**Background**
A university team needs a field rover with a manipulator arm for planetary rover competitions. It drives over sand, gravel and stones, picks up samples and carries tools. A small prototype shop makes it and the students assemble it. The shop can't pay for moulds or dies, and it has one welder.

**Goals**
- Drive at 0.75 m/s and climb a 20° slope with its payload.
- Turn on the spot and move sideways when lining up with a sample.
- Keep every wheel on the ground with one of them on a 50 mm stone.
- Handle 5 kg: hold it 1.2 m from the arm's base, ahead or to the side, without tipping on level ground, and lift it off the ground 0.5 m ahead of the wheels.
- Grip objects up to 80 mm wide.
- Run for one hour on a 24 V battery.

**Constraints**
- Mass: 50 kg at most, the competition's limit.
- Size, arm stowed and wheels straight: 1.2 m long, 0.9 m wide, 1.6 m high.
- Clearance under the body: 200 mm.
- A wheel that strikes a stone must take 250 N fore and aft at the ground.
- It must carry the team's radio (80 x 30 x 162 mm) and antenna (44 mm diameter, 620 mm long), with the antenna standing clear above the stowed arm.
- A stop button in reach from outside, and a stop by radio. The arm must not drop when power goes.
- Outdoor use in rain and blown dust.
- Volume: two a year.
- Cost: 40,000 euros a rover for parts and bought units, with nothing spent on moulds or dies.

**Design reasoning**

**What the loads are**

I expect 57 kg from a first tally, so 62 kg with the payload. On a 20° slope that needs 62 x 9.81 x sin 20° = 208 N, or 6.5 N m at each of four wheels of 250 mm diameter. With 5 kg held out over one corner, that wheel carries about 300 N. The 250 N blow acts at the ground, far below whatever holds the wheel, so it matters more as a moment than as a force.

**Four wheels, each driven and steered**

Six wheels would climb better. Two more wheels with forks and drives, at about 3.85 kg each, add 7.7 kg even unsteered, and mass is already the hardest limit. Skid steering is lighter but can't move sideways. So there are four wheels, each turning ±100° about an axis through its own middle.

A rocker pair with a differential would follow stones better, but its cross-link wants the deck or the middle of the body, where arm and battery lie. I use four sprung swing arms of 8 mm plate, 350 mm from pivot to steering axis. The 16 N/mm springs give 5 N/mm at the wheel. With 5 kg out to one side the body rolls 123 N m / (4 x 5,000 N/m x 0.31² m²), just under 4°. Softer springs would roll more. The wheel rises 60 mm and drops 15 mm. The shock's whole stroke would let it rise 88 and leave only 267 - 88 = 179 mm under the hull, so each shock is bought with a 16 mm packer on its rod.

**Holding the wheel upright**

At each arm's tip a welded bracket of 6 mm plate carries the steering head. Four M6 screws clamp it, and two 6 mm dowels 89 mm apart fix its angle. The blow makes 250 N x 0.375 m = 94 N m there. With the push itself, that is about 1.15 kN on a dowel and 32 MPa on its hole, where welded 6061 yields at about 115.

The steering spindle runs in two 7906 angular contact bearings, back to back, under a flat 50:1 actuator. Scrubbing a loaded wheel on the spot takes about 300 N x 0.7 x 25 mm = 5 N m. The actuator gives 0.27 x 50 x 0.75 = 10 N m.

The fork is laser-cut plate, welded. Milled from solid it would start as an 8 kg block (104 x 222 x 128 mm) and end under 1 kg, which the cost aim rules out. Welding pulls the legs out of line and leaves the width uncertain by 2 mm, so both wheel seats are bored afterwards and the drive has 2.5 mm of axial room each way.

**A drive that carries no wheel load**

A 100 W motor with a 66:1 gearhead reaches into the wheel from inboard and gives 0.21 x 66 x 0.75 = 10 N m. A wheel mounted straight on the gearhead's shaft would put every blow into its small bearings. Instead the wheel runs on a 6901 outboard and a 61812 inboard, and an Oldham coupling passes on torque alone: an aluminium dog, an acetal slider and two steel pins.

With no money for moulds, the airless tyres are sintered from PA12, as are the rims. The tyre has open cells, zigzag lugs and four keys, and comes off without glue. PA12 is hard for a tyre; the suspension does the springing, but the grip stays open.

**An arm that folds onto the deck**

The shoulder stands near the front and the arm folds aft. A lower link of 612 mm puts the elbow just over the body's rear edge, and a forearm of 502 mm brings the gripper back to the front. Extended, the grip point is 1.40 m from the shoulder.

A linear actuator could lift the arm but can't sweep the 180° from stowed to forward. A planetary gearhead could, but a quarter of a degree of play moves the gripper 6 mm. Base, shoulder and elbow therefore share one size of 160:1 strain wave reducer with its own output bearing:

- Shoulder: the payload takes 5 x 9.81 x 1.40 = 69 N m and the arm's weight about 54, so 123 of the 140 N m that the reducer bears. The motor gives 1.2 x 160 x 0.75 = 144.
- Elbow: 39 N m for the payload and about 15 for its own weight, so 54 of 55.
- Wrist pitch: 5 x 9.81 x 0.29 = 14 N m plus the gripper, of 20.

The base lifts nothing on level ground and needs 123 x sin 20° = 42 N m on the slope, so the elbow's motor, with 55 N m, does for it too.

Both links are cut from plate. A 50 x 20 x 1.5 tube on the lower link makes it ten times as stiff sideways, and a 10 mm ladder backs the forearm. The gripper's fingers hang on parallel links and open to 92 mm. A lead screw works them and holds without power.

**Body, power and stopping**

The hull is one folded 2 mm 5052 sheet between two welded side walls, with slotted rails inside that take arm, pivots and shocks. Bought units fill it: a 20 Ah lithium pack, eight motor drivers, a computer and a contactor. Filtered fans cool it.

Either stop button, or the radio stop, drops the contactor. Eight power-off brakes then close, on the four wheels, base, shoulder, elbow and wrist. A sprung key switch in the rear wall frees the shoulder or the elbow, so a dead arm can be raised by hand.

**Cables that follow the joints**

Ribbed 28 mm conduits run from the side walls to the four steering caps, and from each bracket to its wheel motor. The wheel conduits are over 420 mm long; full lock takes about 400. The arm's leads leave the deck through one gland. The shoulder's goes to its own cover; the others hang in a loop before they are tied to the lower link.

**Putting it together and getting back in**

The tub is welded and coated, then gets its battery, rails and pivot pins. Each leg is built on the bench and slid onto its pin; then come carriers, shocks, electronics tray, deck, arm, masts and conduits. A wheel drive comes out inboard after four screws. The hatch opens with the arm stowed and reaches the board's fuses and the battery's plug. Lifting out the battery means raising the arm first.

**Check against the brief**

- Mass: missed. Four corners at 6.55 kg, a 20 kg body and a 10.8 kg arm make about 57 kg. Steered, sprung corners and an arm for 5 kg cost more than the limit allows. 7 kg must come out. Swing arms, lower link and hull weigh about 9 kg together, so plate a quarter thinner saves only about 2 and costs stiffness; the other 5 must come mostly from the arm, and I ask the team: how far may the payload shrink, and the arm's drives with it?
- Size: met, at about 1.08 x 0.78 x 1.45 m of 1.2 x 0.9 x 1.6.
- Clearance: met at ride height, with 267 mm under the hull for 200, and still above 200 with the arm out. Full bump leaves 267 - 60 = 207 mm; if tyre and stop give more than 7, which is to be measured, the packers must grow. The wheel motors hang lower, at the corners. The packers make for harder knocks on big stones.
- Speed: met, 65 rpm gives 0.85 m/s for 0.75.
- Slope: the torque is there, 6.5 of 10 N m, if sand takes no more than the other 3.5. The hard tyre's grip is to be tested; if it slips, the tread must be softer.
- Turning and sideways travel: met by ±100° of steering, for 53° and 90°.
- Stone: to be tested. One raised wheel shifts each corner by a quarter of its height, so 15 mm of droop allows about 60 mm with even loads. Droop is the weak side of this suspension. With 5 kg out to one side, roll alone asks 310 x tan 3.7° = 20 mm, so a wheel can lift; keeping it down takes longer shocks and springs.
- Wheel blow: dowels sized above; the welds are to be worked out, then tested.
- Reach: met, 1.40 m for 1.2. On the ground the grip point reaches about 0.7 m ahead of the wheels, for 0.5.
- Payload: shoulder and wrist motors suffice by estimate. The elbow, with almost no continuous reserve, isn't shown: the forearm must be weighed, and a stronger motor fitted if it asks over 55 N m; to be tested.
- Tipping: met on level ground, with 84 N m against 150 to the side and about 103 against 190 ahead.
- Grip width: met, 92 mm for 80.
- One hour: to be tested; 25.2 V x 20 Ah = 504 Wh allows 500 W on average at most, and a run's draw has still to be added up.
- Stops and holding: met in layout, with a button on the rear wall and another with the radio stop on top. The shoulder's brake holds 1.6 x 160 = 256 N m against 123. The gripper's roll has no brake, so an object held off its centre may turn; its actuator must be bought with one.
- Radio and antenna: met. The antenna stands on the mast from 830 mm up, above the stowed arm's 788.
- Rain and dust: to be tested; the fan openings are the weak point, with the hull's stitched seams and the deck's edge, whose sealant isn't in the model yet.
- Cost at two a year: not costed; the parts must be priced against 40,000 euros before release. Laser-cut plate, sintered plastics, four nearly identical corners and one reducer size for three joints serve it, and nothing needs a mould.

The model that follows still has the heavy plate and the arm's drives for 5 kg. I won't release it until the mass is put right.

design.py (build123d, millimetres) builds the pieces and their assembly, and ends with product, the parts list, where each made piece names the folder of its shop programs. Its other words: bodies: what moves as one, the first standing still; joins: how the copies of a body hold; joints: a tree, each at 0 in the pose drawn; stops: copies that meet at the end of a range; loops: pins that close a linkage; couples: gears, screws, belts and cables; rolls: how it runs on the floor; springs: their two ends; cables: drawn only; order: each copy with the way it comes from, and how far; show: about six seconds of the product at work; along: threaded on before the wire is fixed; slings: cloth or cord fast to two bodies; yearly: how many are made in a year; spec: the ratings, loads, sizes and flows of such a product; drives: what moves each axis; tools: tool points with their payload; tolerances: datums, sizes and fits that matter, by piece. Part 1 of 5:

FILE: design.py
"""Student field rover: four steered hub-driven wheels on sprung swing arms, and a five-axis arm with a gripper."""

import math
from collections import defaultdict, namedtuple
from functools import cache

from build123d import *


# ---------------------------------------------------------------- body
SHEET, PLATE, HEAVY = 2, 6, 8  # stock thicknesses
BODY_X, BODY_Y = 355, 205  # half length and half width
FLOOR_Z, KNEE_Z, DECK_Z = 270, 425, 548
NOSE_ANGLE = 47
FLOOR_X = BODY_X - (KNEE_Z - FLOOR_Z) / math.tan(math.radians(NOSE_ANGLE))
INNER_X, INNER_Y, RIM_Z = BODY_X - SHEET, BODY_Y - SHEET, DECK_Z - SHEET
RAIL, SHORT_RAIL = 20, 163  # slotted profile 20 x 20, slot 6
TOP_RAIL_Z = RIM_Z - HEAVY - RAIL / 2
END_RAIL_X = INNER_X - RAIL / 2
END_SCREW_Y, DECK_SCREW_Y = 96, 184
CONDUIT_D, CONDUIT_X, CONDUIT_Z, CONDUIT_HOLE = 28, 40, 507, 34
CONDUIT_RIB, CONDUIT_GROOVE, CONDUIT_BORE = 11, 2.5, 20
CONDUIT_GRIP, CONDUIT_BARB = 27.7, 25  # each mouth has a barb that catches the conduit's last groove
PLUG_WAY = 18  # passes the drivers' plugs of 14 x 9, and an RJ45; the grommets are split, and go in after their leads
LEAD_X, LEAD_Z, LEAD_HOLE = -295, 520, PLUG_WAY  # where the radio's lead enters the right wall
WRAP_D, WRAP_RIB, WRAP_BORE = 14, 8, 5  # spiral wrap, where that lead hangs by the swing arm
FAN, FAN_DEEP, FAN_PITCH, FAN_Y, PANEL_Z = 60, 25, 50, 135, 478  # rear wall
STOP_Y, ISOLATOR_Y, PANEL_HOLE = -45, 40, 22.4  # 22 mm panel cut-out of IEC 60947-5-1
COIL_FUSE_Y, FUSE_HOLE = -3, 12.4
RELEASE_AT = (0, 446)  # the key switch that releases the brake of the elbow or the shoulder
CHARGE_Y, CHARGE_FUSE_Z, DRAIN_D = 82, 446, 6  # the charging socket over its fuse, and the drains in the floor
GUARD, GUARD_WALL, GUARD_TOP, GUARD_DROP = 52, 8, 15, 26
HATCH_X, HATCH_Y, HATCH_L, HATCH_W = -110, -73, 304, 182  # all of it lies beside the stowed arm
HATCH_RIM, HATCH_H, HATCH_BAR_X, SCUPPER_X, LID = 20, 10, -50, 90, 3
HATCH_SCREWS = [(x, s * (HATCH_W / 2 - 7)) for x in (-132, -44, 44, 132) for s in (-1, 1)] + [(s * (HATCH_L / 2 - 7), 0) for s in (-1, 1)]
BAY_X0, BAY_X1, BAY_Y, BAY_LAP, BAY_TONGUE = -264, 164, 163, 14, 31  # the opening over the battery and the electronics
GASKET, GASKET_GAP, BAY_EAR, BAY_SLEEVE = 3, 2, 6, 7  # foam, squeezed by a third down to the screws' sleeves
BAY_SCREWS = [(x, s * (BAY_Y + BAY_LAP + 2)) for x in (-240, -110, 20, 150) for s in (-1, 1)]
BAY_SCREWS += [(BAY_X0 - BAY_LAP - 2, y) for y in (-70, 20, 110)] + [(BAY_X1 + BAY_LAP + 2, y) for y in (-90, 80)]
STATION, STATION_AT, STATION_PITCH, STATION_HOLE = (68, 68, 52), (-170, 132), 48, PLUG_WAY  # the second stop button, on the cover behind the arm
ARM_LEAD_X, ARM_LEAD_Y, ARM_LEAD_PCD = 166, -40, 12.5  # the arm's gland, in a tongue of the deck on the bay's front edge
ARM_LEADS, WHEEL_CABLE = {"elbow": 6, "encoder": 2.5, "wrist": 4, "shoulder": 6.5, "tool": 5}, 5.5  # diameters; each has a bore that closes on it wherever it passes a wall
Gland = namedtuple("Gland", "thread flats height nut")
DECK_GLAND, COVER_GLAND, GLAND_THREAD, GLAND_PLAY = Gland(25, 26, 12, 30), Gland(20, 21, 16, 24), 9, 0.4  # split glands, M25 and M20 x 1.5 of EN 60423

# ---------------------------------------------------------------- suspension
WHEEL_X, WHEEL_Y, WHEEL_R = 410, 310, 125
PIVOT_X, PIVOT_Z, PIVOT_D, PIN_SPIGOT_D = 60, 368, 16, 12
DROOP, BUMP = -2.5, 9.3  # degrees; at full droop the spring is still just pressed, and at full bump the wheel is up by 60
ARM_Y = 232  # inner face of the swing arm
ARM_HEEL, ARM_TIP, ARM_HEEL_H, ARM_TOP, ARM_BOTTOM = 38, 372, 50, 52, -38  # from the pivot
ARM_SPARE_HOLE = 154
HUB_D, HUB_FLANGE_D, HUB_FLANGE, HUB_PCD = 28, 52, 6, 40  # pivot hub
BUSH_D, BUSH_L, BUSH_FLANGE, END_PLAY = 20, 12, 1.8, 0.2
CARRIER_X, CARRIER_Y, CARRIER_Z0, CARRIER_Z1, CARRIER_Z2 = 80, 242, 342, 427, 481
CARRIER_BOLT_Z = 452
SHOCK_Y, SHOCK_TOP, SHOCK_FOOT = 266, (202, 509), (293, 373)
EYE_D, EYE_W, SPRING_D, SPRING_WIRE, SPRING_TURNS = 12, 12, 45, 5, 6  # 16 N/mm, or 5 at the wheel: 5 kg at full reach rolls the body under 4 degrees
SEAT_TOP, SEAT_FOOT, BORE_TOP, PISTON_L, SHOCK_STROKE = 39, 21, 29, 6, 55.4
BRACKET_REACH, BRACKET_BASE, BRACKET_TIP, BRACKET_LOW, BRACKET_HIGH = 75, 48, 26, -10, 12
WEDGE_X, WEDGE_H, WINDOW_X, BRACKET_WALL, BRACKET_BOLT_X = 24, 30, 16, 8, 34
WEDGE_ANGLE = math.degrees(math.atan2(WEDGE_H - BRACKET_HIGH, BRACKET_REACH))
WEDGE_SCREWS = [(x * (WEDGE_X + WINDOW_X) / 2, 28) for x in (-1, 1)]
EYE_SLOT = (SHOCK_Y - BODY_Y - 7, SHOCK_Y - BODY_Y + 7)

# ---------------------------------------------------------------- steering; sizes from the steering axis
SHELF_Z, SHELF_TOP = 310, 422
SHELF_BACK = WHEEL_Y - ARM_Y  # to the back plate
SHELF_FRONT, SHELF_FREE, SHELF_END, BACK_FREE, GUSSET_TOP, GUSSET_TOE = 58, 56, 50, 62, 24, 20
SHELF_BOLTS = [(-50, 342), (-36, 378), (-14, 342), (10, 409)]  # along the arm, height
SHELF_DOWELS = [(-50, 408), (10, 342)]
WHEEL_LEAD, WHEEL_LEAD_D, FITTING_THREAD, FITTING_BORE, FITTING_L = (-6, 385), 26, 25, 19, 16  # conduit fitting M25 x 1.5
STEER_D, STEER_SPIGOT_D, STEER_PCD, STEER_LOW, STEER_TOP = 82, 56, 72, 304, 338
STEER_BEARING = (30, 47, 9)  # 7906, back to back: their contact angle of 25 degrees spreads the support to 39
FLUTES, FLUTE_W, FLUTE_ROOT = 16, 8, 29  # in the housing; where a screw stands, the flute is left out
STEER_LIP, STEER_GEAR_H, STEER_MOTOR_D = 2, 12, 62
CAP_TURN, CAP_D, CAP_SKIRT, CAP_H, CAP_W, CAP_SCREW_Z = 25, 94, 30, 64, 46, 6
CAP_WALL, CAP_SHOULDER, CAP_BLEND = 3, 18, 3.5
SHAFT_D, KEY_W, KEY_TOP = 12, 4, 7.8  # gearhead shafts, keyed to DIN 6885
SPINDLE_FLANGE_D, SPINDLE_FLANGE, SPINDLE_SHOULDER_D, SPINDLE_SEAT = 62, 6, 34, 17
CROWN_Z, CROWN_PCD, CROWN_PILOT = 292, 50, 20
FORK_W, FORK_Y, FORK_TOE, FORK_TOE_R = 104, 64, 55, 28
FORK_GAP, FORK_EDGE = FORK_Y - PLATE, 3
TRUSS_W, TRUSS_LOW, TRUSS_HIGH, TRUSS_BAR = 76, 64, 144, 10
WEB_H, ARCH_H = 60, 46

# ---------------------------------------------------------------- wheel; z points inboard
TYRE_W, TYRE_BORE, CROWN_DROP, LUG_H, LUG_W, LUG_SWING = 100, 168, 9, 4, 6, 13
CELLS, CELL_R, TREAD, SPOKE, SPOKE_BOW, CELL_ROOT = 16, 86, 3, 4, 8, 4
TYRE_KEYS, TYRE_KEY_W, TYRE_KEY_H, TYRE_KEY_L = 4, 6, 1.5, 64
RIM_WALL, RIM_WEB, RIM_LIP, COVER_T, COVER_LIP, COVER_PCD = 3, 5, 2, 2, 1.5, 150
WHEEL_HUB_NOSE, WHEEL_HUB_PCD, WHEEL_HUB_D, WHEEL_HUB_T = 24, 42, 60, 9
DRIVE_PIN, DRIVE_PIN_PITCH, DOG, DOG_COLLAR, SLIDER_D, SLIDE = (8, 28), 44, (32, 20, 18), (32, 26, 2.5), 56, 1  # Oldham coupling, so that the gearhead's shaft bears torque alone
DOG_LEAD_IN = 1.5  # on the dog and in the slider's window: together they take up three times the slider's float
FORK_FLOAT = 2.5  # the drive's axial room each way in the wheel; the welded fork holds its width within 2
WHEEL_BEARING, STUB_BEARING = (60, 78, 10), (12, 24, 6)  # 61812 and 6901
GEAR_D, GEAR_PILOT, GEAR_PCD, GEAR_FACE, GEAR_L, WHEEL_MOTOR_D = 52, 32, 40, -3, 78, 40
CAN_SHOULDER_D, CAN_FLANGE_D, CAN_FLANGE, CAN_PCD, CAN_FLOOR = 63, 84, 4, 74, 6
MOTOR_END, MOTOR_CAP_D, MOTOR_CAP_L, MOTOR_CAP_END, MOTOR_CAP_PITCH = 162, 58, 42, 3, 26
BLOCK, BLOCK_H, BLOCK_PITCH, BLOCK_BORE, AXLE_CAP_D, AXLE_CAP_DISH = 38, 10, 29, 20, 24, 10
BLOCK_PILOT, BLOCK_PILOT_H = 30, 3

# ---------------------------------------------------------------- manipulator
BASE_X, SHOULDER_Z = 254, 648
LOWER_L, LOWER_R, LOWER_DROOP, LOWER_HOLE_AT, LOWER_HOLE = 612, 56, 3.9, 204, 28
FORE_L, FORE_R, FORE_RISE, FORE_LEAD_AT = 502, 50, 15.2, 110
TOOL_DIP = 34
LOWER_Y, TOOL_Y = 54, 112  # near face of the lower link, middle plane of the gripper
TUBE, TUBE_R, TUBE_ENDS, TUBE_ACCESS, TUBE_SCREWS = (50, 20, 1.5), 0.5, (-32, 542), (11, 8.5), [(x, 0) for x in (120, 250, 390, 525)]  # stiffens the lower link on its far face
SPINE_T, SPINE_W, SPINE_RAIL, SPINE_RUNGS, SPINE_L = 10, 60, 7, (145, 255, 365), 432  # stiffens the forearm on its far face
Gear = namedtuple("Gear", "flange_d flange nose_d nose proud pcd bolts bolt out_d out_pcd out_bolt pilot shaft recess")
BIG = Gear(107, 20, 86, 10, 4, 99, 8, 4, 60, 38, 6, 20, 10, 70)  # strain wave unit, size 25
SMALL = Gear(76, 14, 58, 9, 3, 68, 6, 3, 42, 30, 4, 14, 8, 46)  # size 17
Motor = namedtuple("Motor", "d length pilot pcd shaft end_screw")
SHOULDER_MOTOR, ELBOW_MOTOR, WRIST_MOTOR = Motor(90, 40, 28, 40, 10, 4), Motor(90, 28, 28, 40, 10, 4), Motor(62, 24, 18, 30, 8, 3)
WRIST_BRAKE_L, SHAFT_STEP, SHAFT_FLAT = 14, 2, 0.5  # each shaft steps down to a flatted end, on which the wave generator is screwed
ADAPTER_L, ADAPTER_FLANGE, ADAPTER_FLOOR, ADAPTER_D, ADAPTER_BORE, ADAPTER_SPIGOT, RECESS_DEEP = 25, 7.5, 6, 72, 61, 1.8, 2
SEAL_PLATE_D, SEAL_PLATE_Z, O_RING, LIP_SEAL = 66, 21, (61, 2), (10, 17, 3)  # keep the reducer's grease off the brake
BRAKE_D, BRAKE_L, BRAKE_PCD = 60, 13, 52
BRAKE_LEAD = (45, 10.5, 2.5)  # angle from the plug, height, diameter
LEAD_SLOT_W, LEAD_SLOT_R, LEAD_SLOT_Z, LEAD_BUSH_T = 8, 43, 9, 3  # the lead's slot in the adapter: wide, outer end, floor
SOCKET_OUT, SOCKET_Z, MOTOR_PLUG = 8, -9.5, (10, 20, 9)  # a flat motor's socket: beyond its rim, and from its face; the angled plug on it
PILOT_H, WRIST_SEAT, LIMITER_D = 2.5, 1, 7  # steel sleeves in the wrist housing take its screws' pull and the torque
DOWEL_D, DOWEL_L, DOWEL_TURN = 6, 14, 30  # two between the screws of each big output flange carry its torque
DOWEL_HOLE, DOWEL_ZONE = 6.05, 0.05  # slip fit in the plate that goes over a pair of pressed dowels, and the holes' position tolerance
BIG_NECK = BIG.proud + BIG.nose  # from the output face to the flange
BIG_L, SMALL_L = BIG_NECK + BIG.flange, SMALL.proud + SMALL.nose + SMALL.flange
TURN_Z = RIM_Z - HEAVY + BIG_NECK  # output face of the base joint
UPRIGHT_Y = LOWER_Y - BIG_NECK
FORE_Y = LOWER_Y + HEAVY - BIG_NECK - SPINE_T - PLATE  # near face of the forearm
TURRET_R, TURRET_TOE, TURRET_BEND = 58, 46, 12
COVER_DEEP, COVER_WALL, COVER_LOW, COVER_SCREWS = 91, 3, 87, [(-47, -60), (47, -60)]
COVER_SEAM_D, COVER_DOT_PCD, COVER_DOTS = 102, 92, 8
ELBOW_COVER_D, ELBOW_COVER_WALL, ELBOW_NOSE, ELBOW_EARS = 111, 1.8, (66, 16), [(52, -36), (52, 36)]
BASE_PLATE_Y, BASE_SCREW_Y, BASE_DECK_SCREWS = 125, (60, 112), [(-25, -72), (-25, 72), (60, -72), (60, 72)]
WRIST_R, WRIST_NOSE, WRIST_FAR, WRIST_WALL, WRIST_LID = 48, 30, 35, 4, 2.5
WRIST_LID_SCREWS = [(x, s * y) for x, y in ((-27, 31), (22, 40)) for s in (-1, 1)]
ROLL_D, ROLL_L, ROLL_FLANGE_D, ROLL_PCD, ROLL_OUT_PCD, ROLL_FACE = 52, 56, 70, 62, 28, 36
ROLL_HUB_D, ROLL_HUB_BORE, ROLL_HUB_L, NECK_SCREW_U = 46, 36, 44, 52
# gripper: u along the tool from the wrist axis, v the way the fingers open
NECK_U, NECK_V, NECK_W, PALM_U, PALM_END, PALM_V, PALM_W, PALM_GAP = 39, 36, 27, 107, 167, 100, 19, 14
KNUCKLE_U, KNUCKLE_V, LINK_PITCH, LINK_L, LINK_ANGLE, LINK_W, FORK_SLOT = 155, 61, 22, 94, 32, 16, 6
LEVER_L, LEVER_ANGLE, CROSS_PIN_V = 49, 105, 20
FINGER_L, FINGER_PAD, FINGER_W, OPENING = 74, 9, 13, 92
RUBBER_L, RUBBER_T, RUBBER_AT, SLEEVE_D = 40, 1.5, 51, 6  # the fingers' pads, and the sleeves of their pivots
GRIP_MOTOR_D, GRIP_MOTOR_L, GRIP_FACE, GRIP_WALL, GRIP_PCD, SPINDLE_L, SPINDLE_PITCH = 28, 52, 112, 6, 21, 98, 1.25
CROSS_L, CROSS_V, CROSS_W = 14, 26, 6

# ---------------------------------------------------------------- masts
MAST_X, MAST_Y, MAST_D, MAST_TOP, FOOT_H, FOOT_FLANGE, FOOT_PITCH, FOOT_BOLT_Z = -320, -122, 40, 902, 44, 10, 48, 28
ANTENNA_OFF, ANTENNA_D, CLAMP_Z, CLAMP_H, CLAMP_FLOOR, CLAMP_BOLT_Z = 50, 44, 824, 72, 6, 56
MAST_LEAD_Z, MAST_LEAD_D = 854, 14  # the way of the camera's lead passes its USB-C plug
CLAMP_SCREW_Z, CLAMP_BOSS, CLAMP_RIBS = 13, 2, (-26, -16, 14)
ANTENNA_L = 620
ANTENNA_SCREWS, ANTENNA_LEADS = [(-9, 14), (9, 14)], [(-11, -11), (11, -11)]
RADIO, RADIO_Z, RADIO_SCREW_Z, RADIO_PLATE_W, RADIO_PLATE_T, RADIO_PLATE_LOW = (80, 30, 162), 553, (630, 690), 52, 4, 615
LIGHT_X, LIGHT_Y, STEM_D, STEM_TOP, LIGHT_D, LIGHT_Z, LIGHT_TOP = -300, 178, 16, 838, 28, 849, 1080
LIGHT_SOCKET_Z, LIGHT_FOOT_PITCH = 812, 40

# ---------------------------------------------------------------- inside the body
BATTERY, BATTERY_X, BATTERY_PAD, BATTERY_FOAM = (104, 210, 112), -134, 4, 6
STRAP_W, STRAP_FOOT, STRAP_SCREWS = 70, 28, [(x, y) for x in (-20, 20) for y in (-124, 124)]
TRAY_T, TRAY_X0, TRAY_X1, TRAY_Y, TRAY_SCREW_Y = 3, -79, 186, 192, 184
TRAY_Z = CARRIER_BOLT_Z + RAIL / 2 + TRAY_T
DRIVER, DRIVER_PITCH, DRIVER_PLUG_Y, DRIVER_PLUG_X, DRIVER_PLUG = (56, 42, 18), 66, 15, 16, (14, 9)
WHEEL_DRIVERS = {(sx, sy): (CONDUIT_X * sx, 150 * sy) for sx in (1, -1) for sy in (-1, 1)}
ARM_DRIVERS = [(156, y) for y in (-120, -40, 40, 120)]
BOARD, BOARD_R, BOARD_AT, BOARD_PITCH, BOARD_LIFT = (150, 100, 1.6), 3, (25, -58), (140, 90), 10
BOARD_INLET, INLET_PITCH = (-52, 34), 16  # two M5 terminals, 85 A
BOARD_BRANCHES = [(14 * k - 56, -40) for k in range(9)]  # XT30
BOARD_OUTLETS = [(14 * k + 12, 42) for k in range(4)]  # JST VH, 12 V
BOARD_TOOL, BOARD_BUS = (68, -16), (68, -32)  # JST VH, 24 V behind 4 A and CAN, to twist and grip; JST PH, where the CAN chain joins it
COMPUTER, COMPUTER_AT, COMPUTER_PITCH = (90, 80, 36), (62, 66), 100
CONTACTOR_AT, FUSE_AT, LUG_PITCH, LUG_T = (-31, 32), (-31, 92), 58, 3.5
SHUNT, SHUNT_AT, SHUNT_PITCH = (70, 28, 30), (125, -174), 80
TRAY_WINDOWS = [(BOARD_AT, BOARD[0] - 26, BOARD[1] - 22), (COMPUTER_AT, COMPUTER[0] - 10, COMPUTER[1] - 16), ((20, 10), 170, 20), ((136, 175), 84, 20)]

WASHER = {4: 0.8, 5: 2, 6: 3, 8: 1.6}  # thicknesses
LARGE_WASHER = {3: (3.2, 9, 0.8), 4: (4.3, 12, 1)}  # ISO 7093
CLINCH_HOLE = {4: 5.4, 5: 6.4}  # for self-clinching nuts
TIGHT, WHEEL_TIGHT = 0.02, 0.05  # interference of a pressed ring that is shut in, and of the wheel's, which turns under its load
CLEAR = {3: 3.4, 4: 4.5, 5: 5.5, 6: 6.6, 8: 9}  # ISO 273, medium
PITCH = {3: 0.5, 4: 0.7, 5: 0.8, 6: 1, 8: 1.25}
UP, DOWN = (Align.CENTER, Align.CENTER, Align.MIN), (Align.CENTER, Align.CENTER, Align.MAX)
X, Y, Z, CUT = Vector(1, 0, 0), Vector(0, 1, 0), Vector(0, 0, 1), Mode.SUBTRACT


# ================================================================ features
def polar(r, angle):
    return r * math.cos(math.radians(angle)), r * math.sin(math.radians(angle))


def circle_of(pcd, count, first=0, centre=(0, 0)):
    """The points of a bolt circle."""
    return [(centre[0] + x, centre[1] + y) for x, y in (polar(pcd / 2, first + 360 * k / count) for k in range(count))]


def square_of(pitch, centre=(0, 0)):
    return circle_of(pitch * math.sqrt(2), 4, 45, centre)


def frame(origin, z=Z, x=None):
    """The place at origin whose z and x point as given."""
    z = Vector(z)
    return Plane(origin, x_dir=Vector(x) if x is not None else Y if abs(z.X) > 0.9 else X - z * z.X, z_dir=z).location


def outline(corners, plane=Plane.XY):
    """A sketch through corners (x, y) or (x, y, radius)."""
    points = [Vector(c[:2]) for c in corners]
    area = sum(a.X * b.Y - b.X * a.Y for a, b in zip(points, points[1:] + points[:1]))
    with BuildSketch(plane) as sketch:
        Polygon(*(points if area > 0 else points[::-1]), align=None)
        for point, corner in zip(points, corners):
            if len(corner) > 2:
                fillet(sketch.vertices().sort_by_distance(point)[0], corner[2])
    return sketch.sketch


def half_section(*corners):
    """The sketch of a round piece, through corners (diameter, z) or (diameter, z, chamfer)."""
    points, chamfered = [Vector(c[0] / 2, c[1]) for c in corners], []
    for k, (here, corner) in enumerate(zip(points, corners)):
        neighbours = (points[k - 1], points[(k + 1) % len(points)])
        chamfered += [here + (other - here).normalized() * corner[2] for other in neighbours] if len(corner) > 2 else [here]
    return outline([(p.X, p.Y) for p in chamfered], Plane.XZ)


def holes(points, d, top=None, depth=None, plane=Plane.XY):
    """Holes square to the plane: right through, or from the height top downward."""
    with Locations(*[plane * Pos(x, y, top or 0) for x, y in points]):
        if depth is None:
            Cylinder(d / 2, 1000, mode=CUT)
        else:
            Cylinder(d / 2, depth, align=DOWN, mode=CUT)


def countersunk_holes(points, size, top, sunk=0):
    """Through holes for ISO 10642 heads, which lie that far below the height top."""
    holes(points, CLEAR[size])
    with Locations(*[(x, y, top) for x, y in points]):
        Cone(CLEAR[size] / 2, 1.12 * size + sunk, 1.12 * size + sunk - CLEAR[size] / 2, align=DOWN, mode=CUT)


def conduit_mouth(plane, deep, out):
    """A bore for a conduit that ends on the plane, with the barb in its last groove."""
    barb = CONDUIT_RIB / 2
    section = half_section((0, -deep), (CONDUIT_GRIP, -deep), (CONDUIT_GRIP, barb - 2), (CONDUIT_BARB, barb), (CONDUIT_GRIP, barb + 2), (CONDUIT_GRIP, out), (0, out))
    revolve(plane.location * section, Axis(plane.origin, plane.z_dir), mode=CUT)


def keyway():
    Box(KEY_TOP, KEY_W, 1000, align=(Align.MIN, Align.CENTER, Align.CENTER), mode=CUT)


def block(x, y, z, mode=Mode.ADD):
    """A box between the limits given for each axis."""
    with Locations((sum(x) / 2, sum(y) / 2, sum(z) / 2)):
        Box(x[1] - x[0], y[1] - y[0], z[1] - z[0], mode=mode)


def swung(angle):
    """The shock's length with the wheel raised by that angle of the swing arm."""
    foot = (Vector(SHOCK_FOOT) - Vector(PIVOT_X, PIVOT_Z)).rotate(Axis.Z, angle) + Vector(PIVOT_X, PIVOT_Z)
    return (foot - Vector(SHOCK_TOP)).length


def lever_pin_u(opened):
    """Where the crosshead stands with the gripper's links opened by that angle."""
    return KNUCKLE_U - (KNUCKLE_V - CROSS_PIN_V) * math.tan(math.radians(LEVER_ANGLE - 90 - opened))


SHOCK_L = swung(0)
PISTON_AT = BORE_TOP + SHOCK_L - swung(DROOP) + SHOCK_STROKE
SHOCK_END = BORE_TOP + SHOCK_STROKE + PISTON_L + 4  # the cylinder's foot, from the upper eye
PACKER_L = swung(BUMP) - SEAT_FOOT - SHOCK_END  # ends the stroke early, for the clearance under the hull
DOWELS = circle_of(BIG.out_pcd, 2, DOWEL_TURN)
FINGER_U, FINGER_V = KNUCKLE_U + polar(LINK_L, -LINK_ANGLE)[0], KNUCKLE_V + polar(LINK_L, -LINK_ANGLE)[1]
LINK_SHUT, LINK_OPEN = (LINK_ANGLE - math.degrees(math.asin((KNUCKLE_V - FINGER_PAD - RUBBER_T - gap / 2) / LINK_L)) for gap in (0.2, OPENING))


# ================================================================ body
def side_view(inset, top):
    """The body seen from the side, inset from its outer skin."""
    half, r = math.radians(NOSE_ANGLE / 2), 2 * SHEET - inset
    right = [(FLOOR_X - inset * math.tan(half), FLOOR_Z + inset, r), (BODY_X - inset, KNEE_Z + inset * math.tan(math.pi / 4 - half), r), (BODY_X - inset, top)]
    return right + [(-c[0], *c[1:]) for c in right[::-1]]


def make_hull():
    """Front wall, sloping nose, floor, tail and rear wall, folded from one sheet."""
    front, rear = Plane.YZ.offset(BODY_X), Plane.YZ.offset(-INNER_X)
    rail_screws = [(y, TOP_RAIL_Z) for y in (-END_SCREW_Y, END_SCREW_Y)]
    with BuildPart() as hull:
        extrude(outline(side_view(0, RIM_Z), Plane.XZ), INNER_Y, both=True)
        extrude(outline(side_view(SHEET, DECK_Z), Plane.XZ), BODY_Y, both=True, mode=CUT)
        for wall in (front, rear):
            holes(rail_screws, CLEAR[5], depth=SHEET, plane=wall)
        holes([(y, PANEL_Z) for y in (STOP_Y, ISOLATOR_Y, CHARGE_Y)] + [RELEASE_AT], PANEL_HOLE, depth=SHEET, plane=rear)
        holes([(COIL_FUSE_Y, PANEL_Z), (CHARGE_Y, CHARGE_FUSE_Z)], FUSE_HOLE, depth=SHEET, plane=rear)
        for y in (-FAN_Y, FAN_Y):
            holes([(y, PANEL_Z)], FAN - 4, depth=SHEET, plane=rear)
            holes(square_of(FAN_PITCH, (y, PANEL_Z)), CLEAR[4], depth=SHEET, plane=rear)
        holes([(BATTERY_X + x, y) for x, y in STRAP_SCREWS], CLEAR[5], FLOOR_Z + SHEET, SHEET)
        holes([(sx * (FLOOR_X - 14), sy * (INNER_Y - 14)) for sx in (-1, 1) for sy in (-1, 1)], DRAIN_D, FLOOR_Z + SHEET, SHEET)
    return hull.part


def side_wall(radio_lead):
    with BuildPart() as wall:
        extrude(outline(side_view(0, RIM_Z)), SHEET / 2, both=True)
        for s in (-1, 1):
            holes([(s * PIVOT_X, PIVOT_Z)], PIN_SPIGOT_D + 0.3)
            holes([(s * PIVOT_X, CARRIER_BOLT_Z), (s * SHOCK_TOP[0], TOP_RAIL_Z)], CLEAR[6])
            holes([(s * SHOCK_TOP[0] + x, SHOCK_TOP[1]) for x in (-BRACKET_BOLT_X, BRACKET_BOLT_X)], CLEAR[6])
            holes([(s * CONDUIT_X, CONDUIT_Z)], CONDUIT_HOLE)
        if radio_lead:
            holes([(LEAD_X, LEAD_Z)], LEAD_HOLE)
    return wall.part


def make_right_wall():
    return side_wall(radio_lead=True)


def make_left_wall():
    return side_wall(radio_lead=False)


def rail_section():
    """Slotted profile 20 x 20, slot 6, whose core of 5 is sold for an M6 thread."""
    h = RAIL / 2
    side = [(h, 0.6 - h), (h, -3.1), (h - 1.8, -3.1), (h - 1.8, -5.5), (h - 3.2, -5.5), (h - 6.1, -2.6)]
    side += [(x, -y) for x, y in side[::-1]]
    return [tuple(Vector(p).rotate(Axis.Z, 90 * k))[:2] for k in range(4) for p in side]


RAIL_THREAD, RAIL_END = 18, INNER_Y - 0.15  # the screws draw the thin walls in by this play


def make_rail():
    with BuildPart() as rail:
        extrude(outline(rail_section()), RAIL_END, both=True)
        holes([(0, 0)], 5)
        for top in (RAIL_END, RAIL_THREAD - RAIL_END):
            holes([(0, 0)], 6, top, RAIL_THREAD)
    return rail.part


def make_short_rail():
    """From a side wall at z = 0 as far as the arm's base joint."""
    with BuildPart() as rail:
        extrude(outline(rail_section()), SHORT_RAIL)
        holes([(0, 0)], 5)
        holes([(0, 0)], 6, RAIL_THREAD, RAIL_THREAD)
    return rail.part


DECK_SCREWS = [(sx * x, sy * DECK_SCREW_Y) for x in (SHOCK_TOP[0], END_RAIL_X) for sx in (1, -1) for sy in (-1, 1)]
LIGHT_SCREWS = [(LIGHT_X + s * LIGHT_FOOT_PITCH / 2, LIGHT_Y) for s in (-1, 1)]


def bay_outline(lap, corner):
    """The opening in the deck, grown by lap; it leaves a tongue for the arm's gland."""
    rear, front, side, tongue = BAY_X0 - lap, BAY_X1 + lap, BAY_Y + lap, BAY_TONGUE - lap
    notch = [(front, ARM_LEAD_Y - tongue, 4), (ARM_LEAD_X - tongue, ARM_LEAD_Y - tongue, 8), (ARM_LEAD_X - tongue, ARM_LEAD_Y + tongue, 8), (front, ARM_LEAD_Y + tongue, 4)]
    return outline([(rear, -side, corner), (front, -side, 8), *notch, (front, side, 8), (rear, side, corner)])


def make_deck():
    with BuildPart() as deck:
        with BuildSketch():
            RectangleRounded(2 * BODY_X, 2 * BODY_Y, 1)
        extrude(amount=SHEET)
        extrude(bay_outline(0, 8), SHEET, mode=CUT)
        holes([(BASE_X, 0)], BIG.nose_d + 2)
        holes(DECK_SCREWS + square_of(FOOT_PITCH, (MAST_X, MAST_Y)), CLEAR[5])
        holes([(BASE_X + x, y) for x, y in BASE_DECK_SCREWS], CLEAR[4])
        holes(BAY_SCREWS + LIGHT_SCREWS, CLINCH_HOLE[4])
        holes([(ARM_LEAD_X, ARM_LEAD_Y)], DECK_GLAND.thread + GLAND_PLAY)
        holes([(MAST_X, MAST_Y), (LIGHT_X, LIGHT_Y)], MAST_LEAD_D)
    return deck.part


HATCH_NUTS, STATION_SCREWS = [(HATCH_X + x, HATCH_Y + y) for x, y in HATCH_SCREWS], square_of(STATION_PITCH)[::2]


def lapped_bay():
    """The cover's outline, with an ear for each screw."""
    edge = bay_outline(BAY_LAP, 20)
    with BuildSketch() as lapped:
        add(edge)
        with Locations(*BAY_SCREWS):
            Circle(BAY_EAR)
    return lapped.sketch


def make_bay_cover():
    """Laps over the deck and carries the hatch. With the arm raised it lifts off, and bares the battery, the board and every driver."""
    with BuildPart() as cover:
        extrude(lapped_bay(), SHEET)
        with BuildSketch(), Locations((HATCH_X, HATCH_Y)):
            RectangleRounded(*HATCH_OPENING)
        extrude(amount=SHEET, mode=CUT)
        holes(BAY_SCREWS + [(STATION_AT[0] + x, STATION_AT[1] + y) for x, y in STATION_SCREWS], CLEAR[4])
        holes(HATCH_NUTS, CLINCH_HOLE[4])
        holes([STATION_AT], STATION_HOLE)
    return cover.part


def make_bay_gasket():
    """Closed-cell foam, unbroken inside the screws."""
    with BuildPart() as gasket:
        extrude(lapped_bay(), GASKET)
        extrude(bay_outline(2, 8), GASKET, mode=CUT)
        holes(BAY_SCREWS, BAY_SLEEVE)
    return gasket.part


LID_L, LID_W = HATCH_L - 26, HATCH_W - 26
HATCH_OPENING = (HATCH_L - 2 * HATCH_RIM, HATCH_W - 2 * HATCH_RIM, 6)


def make_hatch_frame():
    """Presses the pane on its gasket. Both come off with the arm stowed, and let a hand in to the board's fuses and the battery's plug."""
    with BuildPart() as hatch:
        with BuildSketch():
            RectangleRounded(HATCH_L, HATCH_W, 8)
        extrude(amount=HATCH_H)
        fillet(hatch.edges().group_by(Axis.Z)[-1], 3)
        with BuildSketch():
            RectangleRounded(*HATCH_OPENING)
            with Locations((HATCH_BAR_X, 0)):
                Rectangle(HATCH_RIM, HATCH_W, mode=CUT)
        extrude(amount=HATCH_H, mode=CUT)
        with BuildSketch():
            RectangleRounded(LID_L + 0.8, LID_W + 0.8, 4)
        extrude(amount=GASKET_GAP + LID, mode=CUT)
        for x in (-SCUPPER_X, SCUPPER_X):  # a scupper lets the rain off each half of the pane
            block((x - 4, x + 4), (HATCH_W / 2 - HATCH_RIM - 1, HATCH_W), (0, GASKET_GAP + LID + 2), CUT)
        holes(HATCH_SCREWS, CLEAR[4])
    return hatch.part


def make_hatch_lid():
    with BuildPart() as lid:
        with BuildSketch():
            RectangleRounded(LID_L, LID_W, 4)
        extrude(amount=LID)
    return lid.part


def make_hatch_gasket():
    """Closed-cell foam under the pane's edge, which the frame squeezes by a third."""
    with BuildPart() as gasket:
        with BuildSketch():
            RectangleRounded(LID_L, LID_W, 4)
            RectangleRounded(*HATCH_OPENING, mode=CUT)
        extrude(amount=GASKET)
    return gasket.part


GUARD_SEAT = 5
GUARD_SCREWS = [(END_RAIL_X - BODY_X, DECK_SCREW_Y - BODY_Y), (DECK_SCREW_Y - BODY_Y, END_RAIL_X - BODY_X)]  # one for each side


def make_corner_guard():
    """Its origin is the deck's top corner."""
    near, far = GUARD_WALL - GUARD, GUARD_WALL
    with BuildPart() as guard:
        extrude(outline([(near, near, 6), (far, near, 3), (far, far, 8), (near, far, 3)], Plane.XY.offset(-GUARD_DROP)), GUARD_DROP + GUARD_TOP)
        chamfer(guard.edges().group_by(Axis.Z)[-1], 2)
        block((-GUARD, 0.3), (-GUARD, 0.3), (-GUARD, 0), CUT)
        holes(GUARD_SCREWS, CLEAR[5])
        holes(GUARD_SCREWS, 10.4, GUARD_TOP, GUARD_TOP - GUARD_SEAT)
    return guard.part


SUNK = 1  # lets the countersunk screws reach right through their slot nuts
BASE_PLATE_SCREWS = [(x - BASE_X, s * y) for x, ys in ((SHOCK_TOP[0], BASE_SCREW_Y), (END_RAIL_X, BASE_SCREW_Y[1:])) for y in ys for s in (-1, 1)]


def make_arm_base_plate():
    """Bridges the front rails under the deck."""
    rear, front = SHOCK_TOP[0] - RAIL / 2 - BASE_X, INNER_X - 1 - BASE_X
    side = [(front, BASE_PLATE_Y, 5), (front - 28, BASE_PLATE_Y, 5), (front - 44, 70, 12), (rear + 54, 70, 12), (rear + 30, BASE_PLATE_Y, 5), (rear, BASE_PLATE_Y, 5)]
    with BuildPart() as plate:
        extrude(outline(side + [(x, -y, r) for x, y, r in side[::-1]]), HEAVY)
        holes([(0, 0)], BIG.nose_d + 0.1)
        holes(circle_of(BIG.pcd, BIG.bolts, 22.5) + BASE_DECK_SCREWS, 4)
        countersunk_holes(BASE_PLATE_SCREWS, 5, HEAVY, SUNK)
    return plate.part


MAST_PLATE_SCREWS = [(-END_RAIL_X - MAST_X, 0), (-SHOCK_TOP[0] - MAST_X, 0)]


def make_mast_plate():
    """Bridges the two rear rails under the mast."""
    rear, front, wide = 1 - INNER_X - MAST_X, MAST_PLATE_SCREWS[1][0] + 12, FOOT_PITCH / 2 + 9
    with BuildPart() as plate:
        extrude(outline([(rear, -wide, 5), (wide, -wide, 10), (front, -13, 8), (front, 13, 8), (wide, wide, 10), (rear, wide, 5)]), HEAVY)
        holes([(0, 0)], MAST_LEAD_D + 2)
        holes(square_of(FOOT_PITCH), 5)
        countersunk_holes(MAST_PLATE_SCREWS, 5, HEAVY, SUNK)
    return plate.part


def lugs(at, pitch, turned=False):
    return [(at[0], at[1] + s * pitch / 2) if turned else (at[0] + s * pitch / 2, at[1]) for s in (-1, 1)]


TRAY_SCREWS = [(sx * PIVOT_X, sy * TRAY_SCREW_Y) for sx in (-1, 1) for sy in (-1, 1)]
TRAY_TAPPED = [p for at in WHEEL_DRIVERS.values() for p in lugs(at, DRIVER_PITCH)] + [p for at in ARM_DRIVERS for p in lugs(at, DRIVER_PITCH, True)]
TRAY_TAPPED += lugs(SHUNT_AT, SHUNT_PITCH) + lugs(COMPUTER_AT, COMPUTER_PITCH) + lugs(CONTACTOR_AT, LUG_PITCH) + lugs(FUSE_AT, LUG_PITCH)
BOARD_HOLES = [(sx * BOARD_PITCH[0] / 2, sy * BOARD_PITCH[1] / 2) for sx in (-1, 1) for sy in (-1, 1)]
STANDOFF_D = 4.2


def make_tray():
    """Carries the electronics and spreads their heat."""
    with BuildPart() as tray:
        with BuildSketch():
            with Locations(((TRAY_X0 + TRAY_X1) / 2, 0)):
                RectangleRounded(TRAY_X1 - TRAY_X0, 2 * TRAY_Y, 6)
            for at, length, width in TRAY_WINDOWS:
                with Locations(at):
                    RectangleRounded(length, width, 8, mode=CUT)
        extrude(amount=TRAY_T)
        holes(TRAY_SCREWS, CLEAR[5])
        holes(TRAY_TAPPED, 3)
        holes([(BOARD_AT[0] + x, BOARD_AT[1] + y) for x, y in BOARD_HOLES], STANDOFF_D)
    return tray.part


def make_power_board():
    """Branch fuses and the 12 V converter."""
    with BuildPart() as board:
        with BuildSketch():
            RectangleRounded(*BOARD[:2], BOARD_R)
        extrude(amount=BOARD[2])
        holes(BOARD_HOLES, 3.2)
    return board.part


def folded(points, t, r):
    """The section of a sheet t thick whose one face runs through points, the metal on their left, bent at the inside radius r."""
    path = [Vector(p) for p in points]
    ways = [(b - a).normalized() for a, b in zip(path, path[1:])]
    face, back = [], []
    for k, p in enumerate(path):
        a, b = ways[max(k - 1, 0)], ways[min(k, len(ways) - 1)]
        q, turn = p + Z.cross(a + b) * (t / (1 + a.dot(b))), a.cross(b).Z
        radii = [(), ()] if abs(turn) < 1e-6 else [(r + t,), (r,)] if turn > 0 else [(r,), (r + t,)]
        face.append((p.X, p.Y, *radii[0]))
        back.append((q.X, q.Y, *radii[1]))
    return face + back[::-1]


def make_battery_tray():
    """Its upturned edges hold the battery fore and aft."""
    x = BATTERY[0] / 2 + 0.3 + SHEET
    with BuildPart() as tray:
        extrude(outline(folded([(-x, 24), (-x, 0), (x, 0), (x, 24)], SHEET, SHEET), Plane.XZ), BATTERY[1] / 2 + STRAP_FOOT, both=True)
        holes(STRAP_SCREWS, CLEAR[5])
    return tray.part


def make_battery_strap():
    """Draws the battery down through a foam pad; its screws are worked from under the floor."""
    y, toe, top = BATTERY[1] / 2 + 0.5, BATTERY[1] / 2 + STRAP_FOOT, BATTERY[2] + BATTERY_PAD
    with BuildPart() as strap:
        extrude(outline(folded([(-toe, 0), (-y, 0), (-y, top), (y, top), (y, 0), (toe, 0)], SHEET, SHEET), Plane.YZ), STRAP_W / 2, both=True)
        holes(STRAP_SCREWS, CLINCH_HOLE[5])
    return strap.part


def make_battery_pad():
    """Foam, which the strap squeezes by a third."""
    with BuildPart() as pad:
        Box(STRAP_W, BATTERY[1] - 20, BATTERY_FOAM, align=UP)
    return pad.part


# ================================================================ suspension
CARRIER_DEEP = CARRIER_Y - BODY_Y
CARRIER_SKIN, CARRIER_RIB = 3, 3
CARRIER_POCKETS = [(9 - PIVOT_X, PIVOT_X - 9, CARRIER_Z1 + CARRIER_RIB, CARRIER_Z2 - CARRIER_RIB, 7)]  # left, right, bottom, top, corner radius
CARRIER_POCKETS += [(*sorted((s * (PIVOT_X - 6), s * (CARRIER_X - CARRIER_RIB))), *zs, 4.5) for s in (-1, 1) for zs in ((CARRIER_Z1 + CARRIER_RIB, CARRIER_BOLT_Z - 7), (CARRIER_BOLT_Z + 7, CARRIER_Z2 - CARRIER_RIB))]
CARRIER_RECESS = (18 - PIVOT_X, PIVOT_X - 18, CARRIER_Z0 + 8, CARRIER_Z1 - 14, 10)


def pocket_outline(left, right, low, high, r):
    return outline([(left, low, r), (right, low, r), (right, high, r), (left, high, r)], Plane.XY.offset(CARRIER_SKIN))


def make_pivot_carrier():
    """Holds the outer ends of a side's two pivot pins. Its outer face is z = 0, and the body lies toward +z."""
    with BuildPart() as carrier:
        extrude(outline([(-CARRIER_X, CARRIER_Z0, 4), (CARRIER_X, CARRIER_Z0, 4), (CARRIER_X, CARRIER_Z2, 2), (-CARRIER_X, CARRIER_Z2, 2)]), PLATE + CARRIER_DEEP)
        block((-BODY_X, BODY_X), (0, CARRIER_Z1), (PLATE, BODY_Y), CUT)
        for pocket in CARRIER_POCKETS + [CARRIER_RECESS]:
            extrude(pocket_outline(*pocket), PLATE + CARRIER_DEEP, mode=CUT)
        holes([(s * PIVOT_X, PIVOT_Z) for s in (-1, 1)], PIN_SPIGOT_D)
        holes([(s * PIVOT_X, CARRIER_BOLT_Z) for s in (-1, 1)], CLEAR[6])
    return carrier.part


PIN_ENDS, PIN_THREAD, PIN_STUD_Z = (0.4 - SHEET, CARRIER_DEEP + PLATE - 0.4), 15, 10


def make_pivot_pin():
    """A stud, locked in it and driven through its bore, draws it against the side wall at z = 0, so that it stands before its leg goes on."""
    d, spigot, (start, end) = PIVOT_D - 0.06, PIN_SPIGOT_D - 0.04, PIN_ENDS
    with BuildPart() as pin:
        revolve(half_section((5, start), (spigot, start, 0.4), (spigot, 0), (d, 0, 0.4), (d, CARRIER_DEEP, 0.4), (spigot, CARRIER_DEEP), (spigot, end, 0.5), (5, end)))
        for top in (end, start + PIN_THREAD):
            holes([(0, 0)], 6, top, PIN_THREAD)
    return pin.part


HUB_L = CARRIER_DEEP - 2 * (BUSH_FLANGE + END_PLAY)


def make_pivot_hub():
    """Its flange bears on the arm's inner face at z = 0."""
    low, barrel = HEAVY - HUB_L, HUB_D - 0.04
    with BuildPart() as hub:
        revolve(half_section((BUSH_D, low, 0.5), (HUB_D, low, 0.5), (HUB_D, -HUB_FLANGE), (HUB_FLANGE_D, -HUB_FLANGE, 0.5), (HUB_FLANGE_D, 0, 0.5), (barrel, 0), (barrel, HEAVY, 0.5), (BUSH_D, HEAVY, 0.5)))
        holes(circle_of(HUB_PCD, 4, 45), CLEAR[4])
    return hub.part


def make_pivot_bush():
    """Pressed into the hub up to its flange, which closes its bore by the interference."""
    d, bore = BUSH_D + 0.08, PIVOT_D + 0.1
    with BuildPart() as bush:
        revolve(half_section((bore, -BUSH_L, 0.3), (d, -BUSH_L, 0.6), (d, 0), (HUB_D - 2, 0), (HUB_D - 2, BUSH_FLANGE), (bore, BUSH_FLANGE, 0.4)))
    return bush.part


def on_arm(along, z):
    """A point given from the steering axis, as the swing arm has it from its pivot."""
    return WHEEL_X + along - PIVOT_X, z - PIVOT_Z


def make_swing_arm():
    with BuildPart() as arm:
        extrude(outline([(-ARM_HEEL, -ARM_HEEL_H, 8), (30, -ARM_HEEL_H, 60), (150, ARM_BOTTOM, 60), (ARM_TIP, ARM_BOTTOM, 3), (ARM_TIP, ARM_TOP, 3), (-ARM_HEEL, ARM_TOP - 6, 8)]), HEAVY / 2, both=True)
        holes([(0, 0)], HUB_D)
        holes(circle_of(HUB_PCD, 4, 45), 4)
        holes([(ARM_SPARE_HOLE, 0), (SHOCK_FOOT[0] - PIVOT_X, SHOCK_FOOT[1] - PIVOT_Z)], 8.2)
        holes([on_arm(*p) for p in SHELF_BOLTS], 6)
        holes([on_arm(*p) for p in SHELF_DOWELS], DOWEL_D - TIGHT)
        holes([on_arm(*WHEEL_LEAD)], WHEEL_LEAD_D)
    return arm.part


WEDGE = Plane((0, 0, WEDGE_H), x_dir=X, z_dir=Z.rotate(Axis.X, -WEDGE_ANGLE))  # the sloping top of the shock bracket
BRACKET_PLAN = [(-BRACKET_BASE, 0), (BRACKET_BASE, 0), (BRACKET_TIP, BRACKET_REACH, 2), (-BRACKET_TIP, BRACKET_REACH, 2)]
BRACKET_WINDOWS = [[(-WINDOW_X, a, r), (WINDOW_X, a, r), (WINDOW_X, b, r), (-WINDOW_X, b, r)] for a, b, r in ((BRACKET_WALL, EYE_SLOT[0] - 8, 6), (*EYE_SLOT, 4.5))]
BRACKET_THREAD, WEDGE_THREAD = 16, 8


def make_shock_bracket():
    """Its back lies on the side wall at y = 0, and the shock's eye on the y axis."""
    with BuildPart() as bracket:
        extrude(outline(BRACKET_PLAN, Plane.XY.offset(BRACKET_LOW)), BRACKET_HIGH - BRACKET_LOW)
        extrude(outline([(0, BRACKET_HIGH), (BRACKET_REACH, BRACKET_HIGH), (0, WEDGE_H)], Plane.YZ), WEDGE_X, both=True)
        block((-WINDOW_X, WINDOW_X), (BRACKET_WALL + 6, BRACKET_REACH), (BRACKET_HIGH, WEDGE_H), CUT)
        for window in BRACKET_WINDOWS:
            extrude(outline(window), WEDGE_H, both=True, mode=CUT)
        holes([(0, TOP_RAIL_Z - SHOCK_TOP[1])], CLEAR[6], depth=BRACKET_WALL, plane=Plane.XZ)
        for d, depth in ((6, BRACKET_THREAD), (5, BRACKET_THREAD + 3)):
            holes([(-BRACKET_BOLT_X, 0), (BRACKET_BOLT_X, 0)], d, depth=depth, plane=Plane.XZ)
        holes([(0, 0)], 8.2, -EYE_SLOT[1], BRACKET_REACH, plane=Plane.XZ)
        holes([(0, 0)], 8, 8 - EYE_SLOT[0], 8, plane=Plane.XZ)
        for d, depth in ((3, WEDGE_THREAD), (2.5, WEDGE_THREAD + 2)):
            holes(WEDGE_SCREWS, d, depth=depth, plane=WEDGE)
    return bracket.part


def make_bracket_top():
    length = BRACKET_REACH / math.cos(math.radians(WEDGE_ANGLE)) - 1
    with BuildPart() as top:
        extrude(outline([(-WEDGE_X, 0, 1), (WEDGE_X, 0, 1), (WEDGE_X, length, 2), (-WEDGE_X, length, 2)]), SHEET)
        holes(WEDGE_SCREWS, CLEAR[3])
    return top.part


def make_shock_sleeve():
    """The upper eye turns on it."""
    half = (EYE_SLOT[1] - EYE_SLOT[0]) / 2 - 0.02
    with BuildPart() as sleeve:
        revolve(half_section((8.2, -half), (EYE_D - 0.06, -half, 0.4), (EYE_D - 0.06, half, 0.4), (8.2, half)))
    return sleeve.part

STANDOFF_COLLAR = SHOCK_Y - ARM_Y - HEAVY - EYE_W / 2 - END_PLAY
STANDOFF_L = STANDOFF_COLLAR + EYE_W + 2 * END_PLAY


def make_shock_standoff():
    """Holds the lower eye off the swing arm."""
    with BuildPart() as standoff:
        revolve(half_section((8.2, 0), (20, 0, 0.5), (20, STANDOFF_COLLAR, 2), (EYE_D - 0.06, STANDOFF_COLLAR), (EYE_D - 0.06, STANDOFF_L, 0.4), (8.2, STANDOFF_L)))
    return standoff.part


# ================================================================ steering
def make_shelf():
    """x points to the rover's end and y inboard."""
    with BuildPart() as shelf:
        extrude(outline([(-SHELF_FREE, -SHELF_FRONT, 44), (SHELF_END, -SHELF_FRONT), (SHELF_END, SHELF_BACK), (-SHELF_FREE, SHELF_BACK)]), PLATE / 2, both=True)
        holes([(0, 0)], STEER_SPIGOT_D + 0.3)
        holes(circle_of(STEER_PCD, 4, 45 + CAP_TURN), 4)
    return shelf.part


def make_shelf_back():
    with BuildPart() as back:
        extrude(outline([(-BACK_FREE, SHELF_Z - PLATE, 4), (SHELF_END, SHELF_Z - PLATE), (SHELF_END, SHELF_TOP), (-BACK_FREE, SHELF_TOP, 4)]), PLATE / 2, both=True)
        holes(SHELF_BOLTS, CLEAR[6])
        holes(SHELF_DOWELS, DOWEL_HOLE)
        holes([WHEEL_LEAD], FITTING_THREAD)
    return back.part


def make_gusset():
    back, low = SHELF_BACK + PLATE, SHELF_Z - PLATE
    with BuildPart() as gusset:
        extrude(outline([(-SHELF_FRONT, low), (back, low), (back, SHELF_TOP), (back - GUSSET_TOP, SHELF_TOP, 4), (-SHELF_FRONT, low + GUSSET_TOE, 4)]), PLATE / 2, both=True)
    return gusset.part


STEER_H = STEER_TOP - SHELF_Z
STEER_SEATS = (STEER_LOW + STEER_LIP, STEER_TOP - STEER_LIP - STEER_BEARING[2])  # undersides of the two bearings
SPACER_L = STEER_SEATS[1] - STEER_SEATS[0] - STEER_BEARING[2]
FLUTE_ANGLES = [45 + 360 * k / FLUTES for k in range(FLUTES) if k % (FLUTES // 4)]


def make_steering_housing():
    """Stands on the shelf at z = 0 and holds the spindle's bearings; the seal's lip runs on its underside."""
    low, seat, mouth = STEER_LOW - SHELF_Z, STEER_BEARING[1], SPINDLE_SHOULDER_D + 2
    with BuildPart() as housing:
        revolve(half_section((mouth, low), (STEER_SPIGOT_D, low, 0.6), (STEER_SPIGOT_D, 0), (STEER_D, 0, 0.5), (STEER_D, STEER_H, 0.5), (seat, STEER_H, 0.6), (seat, low + STEER_LIP),
                             (seat - 5, low + STEER_LIP), (seat - 5, low + STEER_LIP - 0.5), (mouth, low + STEER_LIP - 0.5)))
        with BuildSketch():
            with Locations(*[Rot(0, 0, angle) * Pos(STEER_D / 2, 0) for angle in FLUTE_ANGLES]):
                SlotOverall(STEER_D - 2 * FLUTE_ROOT, FLUTE_W)
        extrude(amount=STEER_H, mode=CUT)
        holes(circle_of(STEER_PCD, 4, 45), CLEAR[4])
    return housing.part


def make_bearing_spacer():
    """Between the outer rings; it is faced to suit, for the bearings' light preload."""
    d = STEER_BEARING[1] - 0.2
    with BuildPart() as spacer:
        revolve(half_section((42, 0), (d, 0, 0.4), (d, SPACER_L, 0.4), (42, SPACER_L)))
    return spacer.part


def make_inner_spacer():
    """Between the inner rings, so that the spindle's screw clamps solid metal and not the balls."""
    bore = STEER_BEARING[0] + 0.1
    with BuildPart() as spacer:
        revolve(half_section((bore, 0, 0.4), (SPINDLE_SHOULDER_D + 1, 0), (SPINDLE_SHOULDER_D + 1, SPACER_L), (bore, SPACER_L, 0.4)))
    return spacer.part


def make_steering_spindle():
    """Its flange stands on the fork's crown at z = 0."""
    shoulder, top, journal = STEER_SEATS[0] - CROWN_Z, STEER_TOP - STEER_LIP - CROWN_Z - 0.2, STEER_BEARING[0] + TIGHT / 2
    with BuildPart() as spindle:
        revolve(half_section((16, -4), (CROWN_PILOT - 0.04, -4, 0.5), (CROWN_PILOT - 0.04, 0), (SPINDLE_FLANGE_D, 0, 0.5), (SPINDLE_FLANGE_D, SPINDLE_FLANGE, 0.5), (SPINDLE_SHOULDER_D, SPINDLE_FLANGE),
                             (SPINDLE_SHOULDER_D, shoulder, 0.3), (journal, shoulder), (journal, top, 0.6), (SHAFT_D, top, 0.5), (SHAFT_D, SPINDLE_SEAT), (16, SPINDLE_SEAT)))
        keyway()
        holes(circle_of(CROWN_PCD, 6), 5)
    return spindle.part


CAP_MOUTH_Z, CAP_MOUTH_R, CAP_LEAD_X = 47, 37, -19


def steering_cap(hand):
    """A skirt over the gearing and a box over the encoder. The conduit enters at -x, and the wheel's cable leaves at the side hand."""
    shoulder = CAP_SKIRT + CAP_WALL
    side = [(CAP_D / 2 + 1, 0), (CAP_D / 2 + 1, shoulder, CAP_SHOULDER), (CAP_W / 2, shoulder, CAP_BLEND), (CAP_W / 2, CAP_H, CAP_BLEND)]
    with BuildPart() as cap:
        extrude(outline(side + [(-y, *rest) for y, *rest in side[::-1]], Plane.YZ), CAP_D, both=True)
        Cylinder(CAP_D / 2, CAP_H + 1, align=UP, rotation=(0, 0, 90), mode=Mode.INTERSECT)
        fillet([edge for edge in cap.faces().sort_by(SortBy.AREA)[-1].edges() if edge.bounding_box().min.Z > 1], 2)
        chamfer(cap.edges().group_by(Axis.Z)[0], 2)
        revolve(half_section((0, 0), (STEER_D + 0.6, 0), (STEER_D + 0.6, CAP_SKIRT - 11), (STEER_MOTOR_D + 4, CAP_SKIRT), (0, CAP_SKIRT)), mode=CUT)
        with BuildSketch(Plane.XY.offset(CAP_SKIRT - 12)):
            RectangleRounded(CAP_D - 16, CAP_W - 2 * CAP_WALL, 8)
        extrude(amount=CAP_H - CAP_SKIRT + 9, mode=CUT)
        conduit_mouth(Plane((-CAP_MOUTH_R, 0, CAP_MOUTH_Z), x_dir=Y, z_dir=-X), 6, 12)
        holes([(CAP_LEAD_X, CAP_MOUTH_Z)], PLUG_WAY, 4 - hand * CAP_W / 2, 8, Plane.XZ)
        holes([(0, CAP_SCREW_Z)], CLEAR[3], plane=Plane.XZ)
    return cap.part


def make_steering_cap():
    return steering_cap(1)


def make_mirrored_steering_cap():
    return steering_cap(-1)


def fork_leg():
    """A leg with its X truss and rounded outer edges; the axle is the origin, and the outer face z = 0."""
    top, half, middle = CROWN_Z - WHEEL_R, FORK_W / 2, (TRUSS_LOW + TRUSS_HIGH) / 2
    diagonal = math.degrees(math.atan2(TRUSS_HIGH - TRUSS_LOW, TRUSS_W))
    with BuildPart() as leg:
        extrude(outline([(-half, -FORK_TOE, FORK_TOE_R), (half, -FORK_TOE, FORK_TOE_R), (half, top, FORK_EDGE + 1), (-half, top, FORK_EDGE + 1)]), -PLATE)
        fillet(leg.edges().group_by(Axis.Z)[-1], FORK_EDGE)
        with BuildSketch() as windows:
            with Locations((0, middle)):
                Rectangle(TRUSS_W, TRUSS_HIGH - TRUSS_LOW)
                for angle in (diagonal, -diagonal):
                    Rectangle(2 * TRUSS_W, TRUSS_BAR, rotation=angle, mode=CUT)
            fillet(windows.vertices(), 1.5)
        extrude(amount=-PLATE, mode=CUT)
    return leg.part


def make_outer_leg():
    """The seat of the axle block's pilot is bored in line with the inner leg's, after welding."""
    blank = fork_leg()
    with BuildPart() as leg:
        add(blank)
        holes([(0, 0)], BLOCK_BORE)
        holes([(0, 0)], BLOCK_PILOT, depth=BLOCK_PILOT_H)
        holes(square_of(BLOCK_PITCH), 3)
    return leg.part


def make_inner_leg():
    blank = fork_leg()
    with BuildPart() as leg:
        add(blank)
        holes([(0, 0)], CAN_SHOULDER_D)
        holes(circle_of(CAN_PCD, 4, 45), 4)
    return leg.part


def make_fork_crown():
    with BuildPart() as crown:
        Box(FORK_W, 2 * FORK_GAP, PLATE)
        holes([(0, 0)], CROWN_PILOT)
        holes(circle_of(CROWN_PCD, 6), CLEAR[5])
    return crown.part


def make_fork_web():
    """The arched stiffener between the legs; its top edge is y = 0."""
    with BuildPart() as web:
        with BuildSketch():
            Rectangle(2 * FORK_GAP, WEB_H, align=(Align.CENTER, Align.MAX))
            with BuildLine():
                arch = ThreePointArc((4 - FORK_GAP, -WEB_H), (0, ARCH_H - WEB_H), (FORK_GAP - 4, -WEB_H))
                Line(arch @ 1, arch @ 0)
            make_face(mode=CUT)
        extrude(amount=PLATE / 2, both=True)
    return web.part


# ================================================================ wheel
def crowned(inner_r, lift):
    """The section from inner_r out to the tyre's crown, raised by lift. It lies toward -x."""
    half = TYRE_W / 2
    crown = [(CROWN_DROP * max(k**2 - 0.02, 0) - (WHEEL_R - LUG_H + lift), half * k) for k in (-1, -0.7, -0.4, -0.14, 0.14, 0.4, 0.7, 1)]
    return outline([(-inner_r, half), (-inner_r, -half)] + crown, Plane.XZ)


def tyre_cell():
    """The room between two bowed spokes."""
    spoke = [(CELL_R, -1), (CELL_R + 12, SPOKE_BOW - 2), (WHEEL_R - LUG_H - 1, -SPOKE_BOW / 2)]
    half = math.degrees(SPOKE / 2 / spoke[1][0])
    with BuildPart() as cell:
        with BuildSketch() as section:
            with BuildLine():
                first = ThreePointArc(*[polar(r, a + half) for r, a in spoke])
                second = ThreePointArc(*[polar(r, a + 360 / CELLS - half) for r, a in spoke])
                RadiusArc(second @ 0, first @ 0, CELL_R)
                Line(first @ 1, second @ 1)
            make_face()
            fillet(section.vertices().sort_by_distance((0, 0, 0))[:2], CELL_ROOT)
        extrude(amount=TYRE_W, both=True)
        revolve(crowned(TYRE_BORE / 2, -TREAD), mode=Mode.INTERSECT)
    return cell.part


LUG_SPAN = math.degrees(math.asin((LUG_SWING + LUG_W / 2) / WHEEL_R))


def tyre_lug():
    """One zigzag ridge across the tread."""
    ridge = [(LUG_SWING * (-1) ** k, (k - 2) * TYRE_W / 4) for k in range(5)]
    with BuildPart() as lug:
        extrude(outline([(t - LUG_W / 2, z) for t, z in ridge] + [(t + LUG_W / 2, z) for t, z in ridge[::-1]], Plane.YZ.offset(CELL_R)), WHEEL_R)
        extrude(crowned(TYRE_BORE / 2, LUG_H - WHEEL_R + polar(WHEEL_R, LUG_SPAN)[0]).rotate(Axis.Z, 180), TYRE_W, both=True, mode=Mode.INTERSECT)
    return lug.part
